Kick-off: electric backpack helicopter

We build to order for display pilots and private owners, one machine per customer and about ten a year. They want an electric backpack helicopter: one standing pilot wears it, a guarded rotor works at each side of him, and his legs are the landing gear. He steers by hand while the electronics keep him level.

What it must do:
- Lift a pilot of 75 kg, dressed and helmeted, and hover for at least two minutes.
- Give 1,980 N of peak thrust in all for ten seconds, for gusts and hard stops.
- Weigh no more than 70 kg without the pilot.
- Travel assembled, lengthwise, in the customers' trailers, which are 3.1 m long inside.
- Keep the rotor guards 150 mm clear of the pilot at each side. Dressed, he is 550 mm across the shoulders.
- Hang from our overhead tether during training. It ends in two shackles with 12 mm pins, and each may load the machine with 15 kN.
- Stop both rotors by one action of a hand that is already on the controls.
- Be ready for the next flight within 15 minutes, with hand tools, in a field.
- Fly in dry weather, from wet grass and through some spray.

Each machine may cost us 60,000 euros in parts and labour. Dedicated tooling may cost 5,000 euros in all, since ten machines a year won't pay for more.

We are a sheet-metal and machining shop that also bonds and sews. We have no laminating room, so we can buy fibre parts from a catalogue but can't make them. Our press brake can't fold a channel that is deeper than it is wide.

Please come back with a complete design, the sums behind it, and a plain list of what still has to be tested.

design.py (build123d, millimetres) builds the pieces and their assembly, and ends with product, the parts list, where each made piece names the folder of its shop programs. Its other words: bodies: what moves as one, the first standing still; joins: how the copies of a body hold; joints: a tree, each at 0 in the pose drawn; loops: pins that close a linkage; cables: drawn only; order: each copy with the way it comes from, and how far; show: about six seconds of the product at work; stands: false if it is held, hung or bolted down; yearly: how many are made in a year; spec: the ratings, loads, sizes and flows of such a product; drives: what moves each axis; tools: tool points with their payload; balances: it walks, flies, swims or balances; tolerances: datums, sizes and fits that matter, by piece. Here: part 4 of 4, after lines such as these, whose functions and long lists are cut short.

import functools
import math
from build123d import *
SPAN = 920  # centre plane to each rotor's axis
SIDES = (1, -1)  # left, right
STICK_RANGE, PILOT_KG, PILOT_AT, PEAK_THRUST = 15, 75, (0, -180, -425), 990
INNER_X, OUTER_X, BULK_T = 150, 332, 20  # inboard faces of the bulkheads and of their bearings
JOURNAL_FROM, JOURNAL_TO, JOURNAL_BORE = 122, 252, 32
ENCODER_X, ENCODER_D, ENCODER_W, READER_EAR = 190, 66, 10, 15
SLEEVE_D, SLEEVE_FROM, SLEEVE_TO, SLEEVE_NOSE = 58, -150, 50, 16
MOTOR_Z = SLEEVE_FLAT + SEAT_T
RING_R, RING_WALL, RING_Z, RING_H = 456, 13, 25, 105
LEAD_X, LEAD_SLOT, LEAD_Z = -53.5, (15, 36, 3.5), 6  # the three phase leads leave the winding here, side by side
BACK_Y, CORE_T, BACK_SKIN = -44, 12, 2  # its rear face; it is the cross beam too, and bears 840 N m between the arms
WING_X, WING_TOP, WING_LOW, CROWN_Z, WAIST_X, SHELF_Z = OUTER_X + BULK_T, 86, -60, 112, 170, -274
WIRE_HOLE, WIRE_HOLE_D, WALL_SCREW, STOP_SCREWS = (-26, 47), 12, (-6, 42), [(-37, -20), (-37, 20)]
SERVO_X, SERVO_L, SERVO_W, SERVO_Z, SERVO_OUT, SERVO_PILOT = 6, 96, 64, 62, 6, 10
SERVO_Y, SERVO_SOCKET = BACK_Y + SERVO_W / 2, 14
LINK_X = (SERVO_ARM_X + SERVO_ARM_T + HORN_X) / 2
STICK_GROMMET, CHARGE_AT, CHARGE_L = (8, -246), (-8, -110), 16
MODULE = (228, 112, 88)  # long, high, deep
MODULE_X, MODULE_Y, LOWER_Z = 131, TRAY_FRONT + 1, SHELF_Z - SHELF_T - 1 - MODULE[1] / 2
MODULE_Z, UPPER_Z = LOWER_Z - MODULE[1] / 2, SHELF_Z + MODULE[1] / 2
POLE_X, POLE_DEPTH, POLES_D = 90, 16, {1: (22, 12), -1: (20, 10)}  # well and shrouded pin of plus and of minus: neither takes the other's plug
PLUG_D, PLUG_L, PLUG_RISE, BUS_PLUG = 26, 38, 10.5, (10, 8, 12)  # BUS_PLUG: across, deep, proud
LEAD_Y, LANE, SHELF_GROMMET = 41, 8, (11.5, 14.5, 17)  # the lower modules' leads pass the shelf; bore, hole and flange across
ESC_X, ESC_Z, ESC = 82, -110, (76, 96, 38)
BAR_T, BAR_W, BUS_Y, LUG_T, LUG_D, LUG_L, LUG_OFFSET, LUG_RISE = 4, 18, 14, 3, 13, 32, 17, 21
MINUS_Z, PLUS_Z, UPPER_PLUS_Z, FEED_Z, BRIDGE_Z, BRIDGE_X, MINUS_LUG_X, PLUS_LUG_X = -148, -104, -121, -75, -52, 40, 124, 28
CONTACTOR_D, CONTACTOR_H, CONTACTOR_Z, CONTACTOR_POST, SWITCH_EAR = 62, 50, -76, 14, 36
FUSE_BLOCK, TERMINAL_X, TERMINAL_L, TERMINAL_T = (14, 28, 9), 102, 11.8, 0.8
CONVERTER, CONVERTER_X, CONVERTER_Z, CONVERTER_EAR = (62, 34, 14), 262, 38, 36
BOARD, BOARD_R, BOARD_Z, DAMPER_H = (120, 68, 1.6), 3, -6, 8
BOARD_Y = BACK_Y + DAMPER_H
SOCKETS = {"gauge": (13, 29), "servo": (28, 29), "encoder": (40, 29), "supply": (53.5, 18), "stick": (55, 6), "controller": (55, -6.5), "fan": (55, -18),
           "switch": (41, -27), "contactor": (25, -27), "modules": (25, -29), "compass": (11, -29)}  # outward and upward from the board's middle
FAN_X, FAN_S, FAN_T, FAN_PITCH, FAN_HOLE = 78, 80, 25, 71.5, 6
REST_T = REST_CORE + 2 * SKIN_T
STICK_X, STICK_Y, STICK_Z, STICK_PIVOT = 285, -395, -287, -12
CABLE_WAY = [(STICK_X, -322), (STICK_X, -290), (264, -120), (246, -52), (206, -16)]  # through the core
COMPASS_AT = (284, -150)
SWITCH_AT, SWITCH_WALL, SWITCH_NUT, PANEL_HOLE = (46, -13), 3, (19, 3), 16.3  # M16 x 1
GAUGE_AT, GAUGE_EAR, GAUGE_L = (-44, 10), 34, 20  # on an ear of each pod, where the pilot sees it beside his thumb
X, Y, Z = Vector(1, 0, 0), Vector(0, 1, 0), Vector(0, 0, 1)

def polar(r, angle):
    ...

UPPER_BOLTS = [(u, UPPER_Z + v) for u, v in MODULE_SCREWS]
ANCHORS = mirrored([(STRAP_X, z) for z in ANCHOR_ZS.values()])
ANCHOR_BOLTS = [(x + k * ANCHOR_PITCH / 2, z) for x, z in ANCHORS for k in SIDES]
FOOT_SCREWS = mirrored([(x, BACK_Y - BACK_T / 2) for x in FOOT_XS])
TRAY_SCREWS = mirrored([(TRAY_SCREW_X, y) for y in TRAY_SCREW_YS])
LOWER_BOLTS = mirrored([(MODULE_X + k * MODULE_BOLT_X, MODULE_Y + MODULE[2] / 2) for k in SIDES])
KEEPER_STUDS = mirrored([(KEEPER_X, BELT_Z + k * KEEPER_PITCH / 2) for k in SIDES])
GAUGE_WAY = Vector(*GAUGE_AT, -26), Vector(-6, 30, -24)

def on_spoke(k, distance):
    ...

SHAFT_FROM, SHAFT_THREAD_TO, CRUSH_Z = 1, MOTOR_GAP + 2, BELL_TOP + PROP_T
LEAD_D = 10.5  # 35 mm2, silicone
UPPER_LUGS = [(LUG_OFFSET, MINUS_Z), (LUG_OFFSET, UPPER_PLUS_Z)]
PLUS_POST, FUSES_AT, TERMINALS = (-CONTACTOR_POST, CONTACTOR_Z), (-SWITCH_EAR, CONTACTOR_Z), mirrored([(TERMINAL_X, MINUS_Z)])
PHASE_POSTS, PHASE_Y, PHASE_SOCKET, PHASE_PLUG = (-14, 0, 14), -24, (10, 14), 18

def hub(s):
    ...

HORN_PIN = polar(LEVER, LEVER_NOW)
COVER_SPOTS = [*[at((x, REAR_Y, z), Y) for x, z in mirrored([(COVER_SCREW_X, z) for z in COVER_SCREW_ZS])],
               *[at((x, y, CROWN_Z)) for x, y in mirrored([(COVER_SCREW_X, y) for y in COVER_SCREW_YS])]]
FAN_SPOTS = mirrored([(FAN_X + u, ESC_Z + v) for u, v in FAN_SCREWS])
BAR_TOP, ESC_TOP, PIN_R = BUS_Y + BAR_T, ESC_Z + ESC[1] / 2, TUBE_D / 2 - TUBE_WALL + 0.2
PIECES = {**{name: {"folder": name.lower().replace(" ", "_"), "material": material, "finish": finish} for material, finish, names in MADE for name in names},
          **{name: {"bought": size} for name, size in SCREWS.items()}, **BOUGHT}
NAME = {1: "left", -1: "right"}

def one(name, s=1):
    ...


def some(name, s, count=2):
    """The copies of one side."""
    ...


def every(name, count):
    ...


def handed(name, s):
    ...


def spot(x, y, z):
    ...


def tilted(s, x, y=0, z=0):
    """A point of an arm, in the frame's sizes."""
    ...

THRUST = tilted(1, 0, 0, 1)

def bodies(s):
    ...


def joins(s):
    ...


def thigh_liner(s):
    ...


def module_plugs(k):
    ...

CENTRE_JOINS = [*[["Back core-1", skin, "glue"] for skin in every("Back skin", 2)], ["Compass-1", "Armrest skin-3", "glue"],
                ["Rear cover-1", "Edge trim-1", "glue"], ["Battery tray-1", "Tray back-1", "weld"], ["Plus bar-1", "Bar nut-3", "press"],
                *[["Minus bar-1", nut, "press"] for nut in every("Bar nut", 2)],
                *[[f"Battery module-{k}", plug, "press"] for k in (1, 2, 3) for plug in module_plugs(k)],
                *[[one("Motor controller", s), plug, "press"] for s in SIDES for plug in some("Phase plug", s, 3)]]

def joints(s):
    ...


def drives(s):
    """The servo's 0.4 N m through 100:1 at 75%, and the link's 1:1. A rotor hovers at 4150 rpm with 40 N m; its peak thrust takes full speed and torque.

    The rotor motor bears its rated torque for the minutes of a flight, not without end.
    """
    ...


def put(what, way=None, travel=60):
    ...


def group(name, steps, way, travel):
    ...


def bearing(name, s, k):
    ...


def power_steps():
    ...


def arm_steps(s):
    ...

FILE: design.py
def rotor_steps(s):
    side, out, up = NAME[s], X * s, THRUST
    spokes = [(hub(s) * on_spoke(k, 0)).z_axis.direction for k in SIDES]
    return [
        *[put(socket, way, 110) for socket, way in zip(some("Spoke socket", s), spokes)], put(one("Motor seat", s), up), put(some("Seat screw", s, 6), up),
        *group(f"{side} motor", [
            put(one("Stator carrier", s)), put(one("Stator pin", s), out, 40), put([one("Stator core", s), one("Stator winding", s)], up, 110),
            put(bearing("Motor", s, 1), -up), put([some("Outer bearing spacer", s)[1], one("Inner bearing spacer", s)], -up), put(bearing("Motor", s, 0), -up),
            *group(f"{side} bell", [
                put(one("Rotor bell", s)), put(one("Rotor shaft", s), up, 90), put(one("Magnet ring", s), -up, 80),
                put(some("Ring screw", s, 6), up)], up, 90),
            put(one("Shaft nut", s), -up), put(some("Outer bearing spacer", s)[0], -up)], up, 90),
        put(some("Motor washer", s, 6), -up), put(some("Motor screw", s, 6), -up),
        # The motor's leads were fed down the tube as it was lowered, and end where a hand reaches them
        {"put": some("Phase plug", s, 3), "path": [[0, 0, 30], [0, 130, 0]]},
        *group(f"{side} ring", [
            put(one("Inner ring skin", s)), put(one("Ring core", s), up, 120),
            put([one(f"{k} pad", s) for k in ("Rear spoke", "Front spoke", "Saddle")], -up), put(one("Outer ring skin", s), up, 120),
            put(some("Ring rim", s)[0], -up), put(some("Ring rim", s)[1], up)], up, 160),
        put(some("Saddle screw", s), out), put(some("Saddle nut", s), -out, 30),
        *[put(copy, way, travel) for name, travel in (("Spoke", 420), ("Spoke plug", 30)) for copy, way in zip(some(name, s), spokes)]]


def armrest_steps(s):
    side, skins, grommets = NAME[s], some("Armrest skin", s), some("Armrest grommet", s)
    return [*group(f"{side} armrest", [
        put(skins[0]), put(grommets[0], Z, 20), put(one("Armrest core", s), Z), *([put("Compass-1", Z)] if s < 0 else []), put(skins[1], Z),
        put(grommets[1], Z, 20), put(one("Arm pad", s), Z),
        *group(f"{side} stick pod", [
            put(handed("stick pod", s)), {"put": [one("Switch nut", s)], "path": [list(X * s * 23), [0, 0, -4], [0, -SWITCH_AT[0], 0], [0, 0, 60]]},
            put("Stop button-1" if s > 0 else "Key switch-1", X * -s), put(one("Gauge nut", s), -Z), put(one("Gauge", s), Z),
            put([one("Stick base", s), one("Stick stem", s)], Z), put(some("Stick screw", s, 4), Z), put(one("Grip", s), Z)], -Z, 180),
        put(some("Pod screw", s, 4), -Z, 80)], Z, 60),
        put(some("Armrest screw", s, 4), -Z, 120)]


def backpack_steps():
    return [*group("shelf", [put("Shelf-1"), put(every("Shelf stud", 4), -Z), put(every("Tray nut", TRAY_SCREWS), Z)], -Z, 60),
            put(every("Shelf screw", FOOT_SCREWS), -Z), put(every("Shelf nut", 4), Z, 30),
            *group("tray", [put("Battery tray-1"), put("Tray back-1", Y), put(every("Keeper stud", KEEPER_STUDS), Y, 30),
                            put("Module stop-1", Z, 130), put(every("Module stop screw", 2), -Z)], -Z, 60),
            put(every("Tray screw", TRAY_SCREWS), -Z, 130), put(every("Shelf grommet", 2), -Z, 20),
            put("Battery module-3", Y, 130), put(every("Upper module bolt", UPPER_BOLTS), -Y),
            *[step for s in SIDES for step in group(f"{NAME[s]} module", [put(one("Battery module", s)), put(one("Pull tab", s), X * s),
                                                                          put(one("Tab screw", s), X * s)], X * s, 260)],
            put(every("Lower module bolt", LOWER_BOLTS), -Z)]


def harness_steps():
    """It is sewn round its anchors before they are bolted on."""
    straps = [{"put": every("Shoulder strap", 2) + every("Leg strap", 2), "in_place": "threaded"},
              {"put": ["Waist belt-1", *every("Chest strap", 2)], "in_place": "threaded"}]
    sewn = [put([*some("Stitch liner", s), thigh_liner(s), one("Shoulder pad", s)], X * s, 80) for s in SIDES]
    return [put(every("Anchor spacer", ANCHORS), -Y),
            *group("harness", [put(every("Strap anchor", ANCHORS)), put(every("Buckle", 4) + every("Buckle slider", 8), -Y), *straps, *sewn,
                               put([*every("Tail stop", 2), "Lumbar pad-1"], -Y), put(every("Hip pad", 2), Z, 90)], -Y, 60),
            put(every("Anchor washer", ANCHOR_BOLTS), -Y), put(every("Anchor bolt", ANCHOR_BOLTS), -Y), put(every("Belt keeper", 2), -Y, 30),
            put(every("Keeper nut", KEEPER_STUDS), -Y, 30), put(every("Pad strip", 4), -Y), put("Back pad-1", -Y)]


def closing_steps():
    """The modules are plugged in last."""
    return [*group("cover", [put("Rear cover-1"), put("Edge trim-1", -Z), put(every("Fan", 2), -Y), put(every("Fan screw", FAN_SPOTS), Y)], Y, 130),
            put(every("Cover screw", COVER_SPOTS)[:8], Y), put(every("Cover screw", COVER_SPOTS)[8:], Z), *harness_steps(),
            put([handed("propeller", s) for s in SIDES], THRUST, 120), put(every("Crush plate", 2), THRUST), put(every("Propeller washer", 12), THRUST),
            put(every("Propeller bolt", 12), THRUST), put([plug for k in (1, 2, 3) for plug in module_plugs(k)], Y)]


# ======== Cables. A cable of several cores is drawn as one, and without its plugs
def cable(d, colour, points, body=None, beyond=()):
    """Straight runs and bends of a little over three diameters, through corners on the frame and then beyond, on body."""
    corners = [("frame", point) for point in points] + [(body, point) for point in beyond]
    ways = [(b - a).normalized() for (_, a), (_, b) in zip(corners, corners[1:])]
    marks = [(*corners[0], ways[0])]
    for (on, point), come, go in zip(corners[1:], ways, ways[1:]):
        reach = max(3.1 * d * math.tan(math.radians(come.get_angle(go)) / 2), d / 2)
        marks += [(on, point - come * reach, come), (on, point + go * reach, go)]
    marks.append((*corners[-1], ways[-1]))
    return {"d": d, "finish": f"{colour} rubber", "through": [[on, spot(*point), list(way)] for on, point, way in marks]}


def route(s, *points, shift=(0, 0, 0)):
    """Corners on the side s; x counts outward."""
    return [Vector(s * (x + shift[0]), y + shift[1], z + shift[2]) for x, y, z in points]


def to_board(s, socket, y, aside=0):
    u, v = SOCKETS[socket]
    return route(s, (u + aside, y, BOARD_Z + v), (u + aside, BOARD_Y + BOARD[2], BOARD_Z + v))


SIGNAL_D, THIN_D = 3, 2.5
JOURNAL_LANE, MOTOR_LANES = 6.3, (0, 11, -11)  # the phases lie in a triangle in the journal, and side by side under the motor


def motor_cables(s):
    """They take the tilt as a twist along the tube, and meet only nylon and its smooth bore."""
    def in_tube(d, colour, start, lane, angle, end):
        bundle = polar(lane, angle)
        near = [tilted(s, x, *bundle) for x in (start[-1][0], JOURNAL_TO)]
        (x, y, z), lift = end, max(bundle[1], end[2])
        far = [(SLEEVE_FROM - 200, *bundle), (SLEEVE_FROM - 100, y, lift), (SLEEVE_FROM, y, z), (x, y, z), (x, y, MOTOR_Z + LEAD_Z)]
        return cable(d, colour, route(s, *start[:-1]) + near, f"{NAME[s]} arm", [tilted(s, SPAN + x, y, z) for x, y, z in far])

    top = ESC_TOP + PHASE_PLUG
    phases = [in_tube(LEAD_D, "orange", [(ESC_X + u, PHASE_Y, top), (ESC_X + u, PHASE_Y, top + rise), (ESC_X + u + lean,)], JOURNAL_LANE, angle, (LEAD_X, y, -2))
              for u, rise, lean, angle, y in zip(PHASE_POSTS, (12, 18, 9), (4, 18, 4), (90, 330, 210), MOTOR_LANES)]
    return [*phases, in_tube(SIGNAL_D, "white", [(58, -10, ESC_TOP), (58, -10, -48), (104, -2, -30), (114,)], 9.5, 270, (LEAD_X + 4.5, 5.5, -8)),
            cable(SIGNAL_D, "grey", route(s, (58, -32, ESC_TOP), (58, -32, -52), (49, -18, -40), (49, -14, -24)) + to_board(s, "controller", -14)),
            cable(SIGNAL_D, "black", route(s, (FAN_X, 48, ESC_Z + FAN_S / 2), (FAN_X, 48, -44)) + to_board(s, "fan", 44))]


def battery_cables(s):
    face, lug_y = MODULE_Y + MODULE[2], BAR_TOP + LUG_D / 2

    def from_plug(pole):
        barrel = MODULE_X + pole * (POLE_X - PLUG_L)
        return [(barrel, face + PLUG_RISE, LOWER_Z), (barrel - pole * 5.5, face + PLUG_RISE, LOWER_Z),
                *[(MODULE_X + pole * LANE, LEAD_Y, z) for z in (LOWER_Z, SHELF_Z + 20)]]

    minus = [*from_plug(-1), *[(MINUS_LUG_X, lug_y, MINUS_Z - LUG_L - run) for run in (20, 0)]]
    plus = [*from_plug(1), (MODULE_X + LANE, lug_y, -180), (MODULE_X + LANE, lug_y, PLUS_Z), (PLUS_LUG_X + LUG_L, lug_y, PLUS_Z)]
    upper_y, (_, z) = BACK_Y + MODULE[2] + PLUG_RISE, UPPER_LUGS[s > 0]
    upper = [(POLE_X - PLUG_L, upper_y, UPPER_Z), (20, upper_y, UPPER_Z), (0, 96 + 5 * (s > 0), z), (0, BAR_TOP + LUG_RISE, z)]
    bus = [(MODULE_X, face + BUS_PLUG[2], LOWER_Z), (MODULE_X, 49, LOWER_Z), (MODULE_X, LEAD_Y, -300), (MODULE_X, LEAD_Y, -250), (126, 44, -200), (126, 44, -58)]
    return [cable(LEAD_D, "black", route(s, *minus)), cable(LEAD_D, "red", route(s, *plus)), cable(LEAD_D, "red" if s > 0 else "black", route(s, *upper)),
            cable(SIGNAL_D, "grey", route(s, *bus, (90, 38, -52)) + to_board(-1, "modules", 38, -3.2 * s))]


def to_fuse(u):
    x, z = FUSES_AT[0] + u, FUSES_AT[1] + FUSE_BLOCK[1] / 2
    return route(1, (x, BAR_TOP + 5, -24 - u), (x, BAR_TOP + 5, z))


def to_terminal(s):
    return route(s, (TERMINAL_X, BAR_TOP + 2, -124), (TERMINAL_X, BAR_TOP + 2, MINUS_Z + TERMINAL_L))


def wing_cables(s):
    """Five leads share the bush in the inner bulkhead."""
    def through_bush(k, x=205):
        return route(s, (x, *WIRE_HOLE), (134, *WIRE_HOLE), (108, -24, 20), shift=(0, *polar(3, 90 + 72 * k)))

    def from_converter(k):
        z = CONVERTER_Z + 12 - 6 * k
        return route(s, (CONVERTER_X - CONVERTER[0] / 2, -35, z), (220, -35, z)) + through_bush(k)

    power_x, bus_x = (SERVO_X + SERVO_L / 2 + k * SERVO_SOCKET for k in SIDES)
    socket_y = SERVO_Y + SERVO_W / 2 - 3
    return [cable(THIN_D, "red", from_converter(0) + route(s, (76, -16, 25), (48, 23, 10)) + to_fuse(4 * s)),
            cable(THIN_D, "black", from_converter(1) + route(s, (112, -36, -10), (112, -36, -40), (124, -26, -62), (124, -26, -122), (124, 12, -122))
                  + to_terminal(s)),
            cable(SIGNAL_D, "red", from_converter(2) + route(s, (power_x, 0, 22), (power_x, 34, 22), (power_x, 34, SERVO_Z), (power_x, socket_y, SERVO_Z))),
            cable(SIGNAL_D, "red", from_converter(3) + to_board(s, "supply", -16)),
            cable(SIGNAL_D, "grey", route(s, (ENCODER_X + 8, -38.5, 0), (216, -38.5, 0)) + through_bush(4, 216) + route(s, (62, -12, 18))
                  + to_board(s, "encoder", -8)),
            cable(SIGNAL_D, "grey", route(s, (bus_x, socket_y, SERVO_Z), (bus_x, 34, SERVO_Z)) + to_board(s, "servo", 34))]

def armrest_cables(s):
    """They run through the pod, along the way in the core with a grommet at each end, and in at the wall's grommet."""
    level, pod = SHELF_Z + REST_T / 2, (STICK_X, STICK_Y, STICK_Z)

    def from_pod(u, v):
        return route(s, (u, 66, v - 8), (u, 97, level - STICK_Z + v), shift=pod) + route(s, (*CABLE_WAY[2], level), shift=(u, 0, v))

    def inward(u, v, socket, y, *over):
        return (route(s, (*CABLE_WAY[3], level), (231, -38.5, level), shift=(0.8 * u, 0.6 * u, v))
                + route(s, (192, -2, STICK_GROMMET[1]), (168, *STICK_GROMMET), shift=(u / 2, u, v))
                + route(s, (129, *STICK_GROMMET), (129, -3, -200), (129, -3, -66), shift=(v, u, v))
                + route(s, (104, 20, -42), (76, 20, -34), shift=(0, 2 * u, 2 * v)) + route(s, *over) + to_board(s, socket, y))

    stick_lane, switch_lane, gauge_lane, compass_lane = (1.6, -1.6), (1.6, 1.6), (-1.6, 1.6), (-1.6, -1.6)
    found = [cable(SIGNAL_D, "black", route(s, (6, 17, -18), (7, 44, -18), shift=pod) + from_pod(*stick_lane) + inward(*stick_lane, "stick", 24)),
             cable(SIGNAL_D, "yellow", route(s, (0, *SWITCH_AT), (8, 52, -12), shift=pod) + from_pod(*switch_lane) + inward(*switch_lane, "switch", 8)),
             cable(SIGNAL_D, "blue", route(s, (*GAUGE_AT, -GAUGE_L), (-39, 12.5, -26), GAUGE_WAY[1], (-3, 53, -23), shift=pod)
                   + from_pod(*gauge_lane) + inward(*gauge_lane, "gauge", 30))]
    if s < 0:
        start = route(s, (COMPASS_AT[0] - 10, COMPASS_AT[1] + 4, level), (265, -140, level), (CABLE_WAY[2][0] - 1.6, CABLE_WAY[2][1], level), shift=(0, 0, -1.6))
        found.append(cable(SIGNAL_D, "grey", start + inward(*compass_lane, "compass", 2, (30, 6, -28))))
    return found


CENTRE_CABLES = [cable(SIGNAL_D, "grey", route(1, (0, BACK_Y + MODULE[2] + BUS_PLUG[2], UPPER_Z), (0, 68, UPPER_Z + 6), (0, 52, -190), (-25, 48, -168))
                       + route(1, (-25, 48, -60)) + to_board(-1, "modules", 44)),
                 cable(SIGNAL_D, "yellow", route(1, (0, -12, CONTACTOR_Z + CONTACTOR_D / 2)) + to_board(1, "contactor", -12)),
                 cable(THIN_D, "red", route(1, *[(x, *CHARGE_AT) for x in (INNER_X - CHARGE_L, 123)], shift=(0, 0, 3.5))
                       + route(1, (123, -8, -56), (110, 8, -24), (84, 30, -18), (40, 30, -18)) + to_fuse(0)),
                 cable(THIN_D, "black", route(1, *[(x, *CHARGE_AT) for x in (INNER_X - CHARGE_L, 123)], (123, 12, -110), shift=(0, 0, -3.5)) + to_terminal(1))]


def sides(function):
    return [item for s in SIDES for item in function(s)]


product = {
    "name": "Electric backpack helicopter",
    "yearly": 10,
    "pieces": PIECES,
    "bodies": {"frame": ["Back core-1"], **bodies(1), **bodies(-1)},
    "joins": CENTRE_JOINS + sides(joins),
    "joints": sides(joints),
    "loops": [{"between": [f"{NAME[s]} link", f"{NAME[s]} arm"], "at": spot(s * LINK_X, *HORN_PIN), "axis": [1, 0, 0]} for s in SIDES],
    "tolerances": {"together": [["Hub sleeve", "Arm tube"]]},
    "drives": sides(drives),
    "tools": [{"on": "Back core-1", "at": spot(*PILOT_AT), "payload_kg": PILOT_KG}],  # the pilot hangs on it by the four straps
    "balances": True,
    "stands": False,  # it is worn: the pilot's legs are its landing gear
    "order": power_steps() + sides(arm_steps) + backpack_steps() + sides(rotor_steps) + sides(armrest_steps) + closing_steps(),
    # Rails
    #   103.6 V (117.6 V full), 400 A in hover (two and a half minutes), 790 A at full thrust, for ten seconds: three modules of 306 A, any two of
    #     which carry the hover. Each has its fuse, two touch-proof plugs and 35 mm2 leads (red, black) > plus and minus bars > contactor (800 A)
    #     > feed bar > both motor controllers (150 V). The plugs are the service disconnect: with them pulled from outside, every bar is dead.
    #     Modules are changed as a set of three, equally charged; the gauges refuse a set that is more than 1 V apart.
    #   Charging, 117.6 V, 12 A: socket in the left wall > 15 A fuse on the plus bar, and the minus bar (thin red, black).
    #   24 V, 12 A, one on each side: 6 A fuse on the plus bar, and the minus bar (thin red, black) > converter > that side's servo, and the flight controller.
    #   5 V and 3.3 V, 0.5 A: regulators on the flight controller, which takes 24 V from either converter through a fuse and a surge clamp.
    #     The processor has regulators of its own, and whatever leaves the board is fused or limited.
    # Drivers and inputs
    #   Rotor motor, 255 A in hover and 400 A at most: its controller (450 A), by the stator's three 35 mm2 leads (orange) in the tube;
    #     the thermistor's lead (white) lies beside them.
    #   Tilt servo, 10 A at most: its own driver, with 24 V from its converter (red) and CAN and enable from the flight controller (grey).
    #     Its driver lifts its brake; without supply or enable the brake holds the arm.
    #   Each side's controller and servo have a CAN line of their own (grey), and the controller a PWM line as well; it keeps its last speed if both fall silent.
    #   Modules (grey) and gauges (blue) share a third CAN line. The gauges read charge, heat and faults off it, and sound at 60 and 30 seconds left.
    #   Arm encoders, compass (grey) and sticks (black): inputs of the flight controller, which feeds them.
    #   Fans, 0.25 A each: a switched output of the flight controller (black).
    #   Contactor (yellow): a pulse on one coil closes it, with the key at run. Only a pulse on the other opens it, and that takes both poles of the
    #     stop button, or the key at off and the processor's consent once the rotors idle (yellow). No reset, loose plug or single short does.
    #     The button latches: a PTC fuse then ends the coil's pulse, and a diode keeps the closing coil off until the button is freed.
    #     The contactor's auxiliary contact enables the servos, so that the stop button cuts all four drives and sets both brakes.
    "cables": sides(motor_cables) + sides(battery_cables) + sides(wing_cables) + sides(armrest_cables) + CENTRE_CABLES,
    "show": [{"move": {"left spin": 540 + 720 * k, "right spin": 540 + 720 * k, "left tilt": left, "right tilt": right, "right stick.tilt": pitch,
                       "left stick.turn": yaw}, "seconds": 1, "steady": True}
             for k, (left, right, pitch, yaw) in enumerate([(25, 25, 0, 0), (40, 40, 14, 0), (-25, -25, -14, 0), (18, -18, 0, -12), (-18, 18, 0, 12),
                                                            (0, 0, 0, 0)])],
    "spec": {"grams": 60000,
             "volts": 103.6, "size": [2 * (SPAN + RING_R + RING_WALL), None, None],
             "loads": [{"on": one("Crush plate", s), "newtons": PEAK_THRUST, "way": list(THRUST), "at": spot(*tilted(s, SPAN, 0, MOTOR_Z + CRUSH_Z))}
                       for s in SIDES]},
}
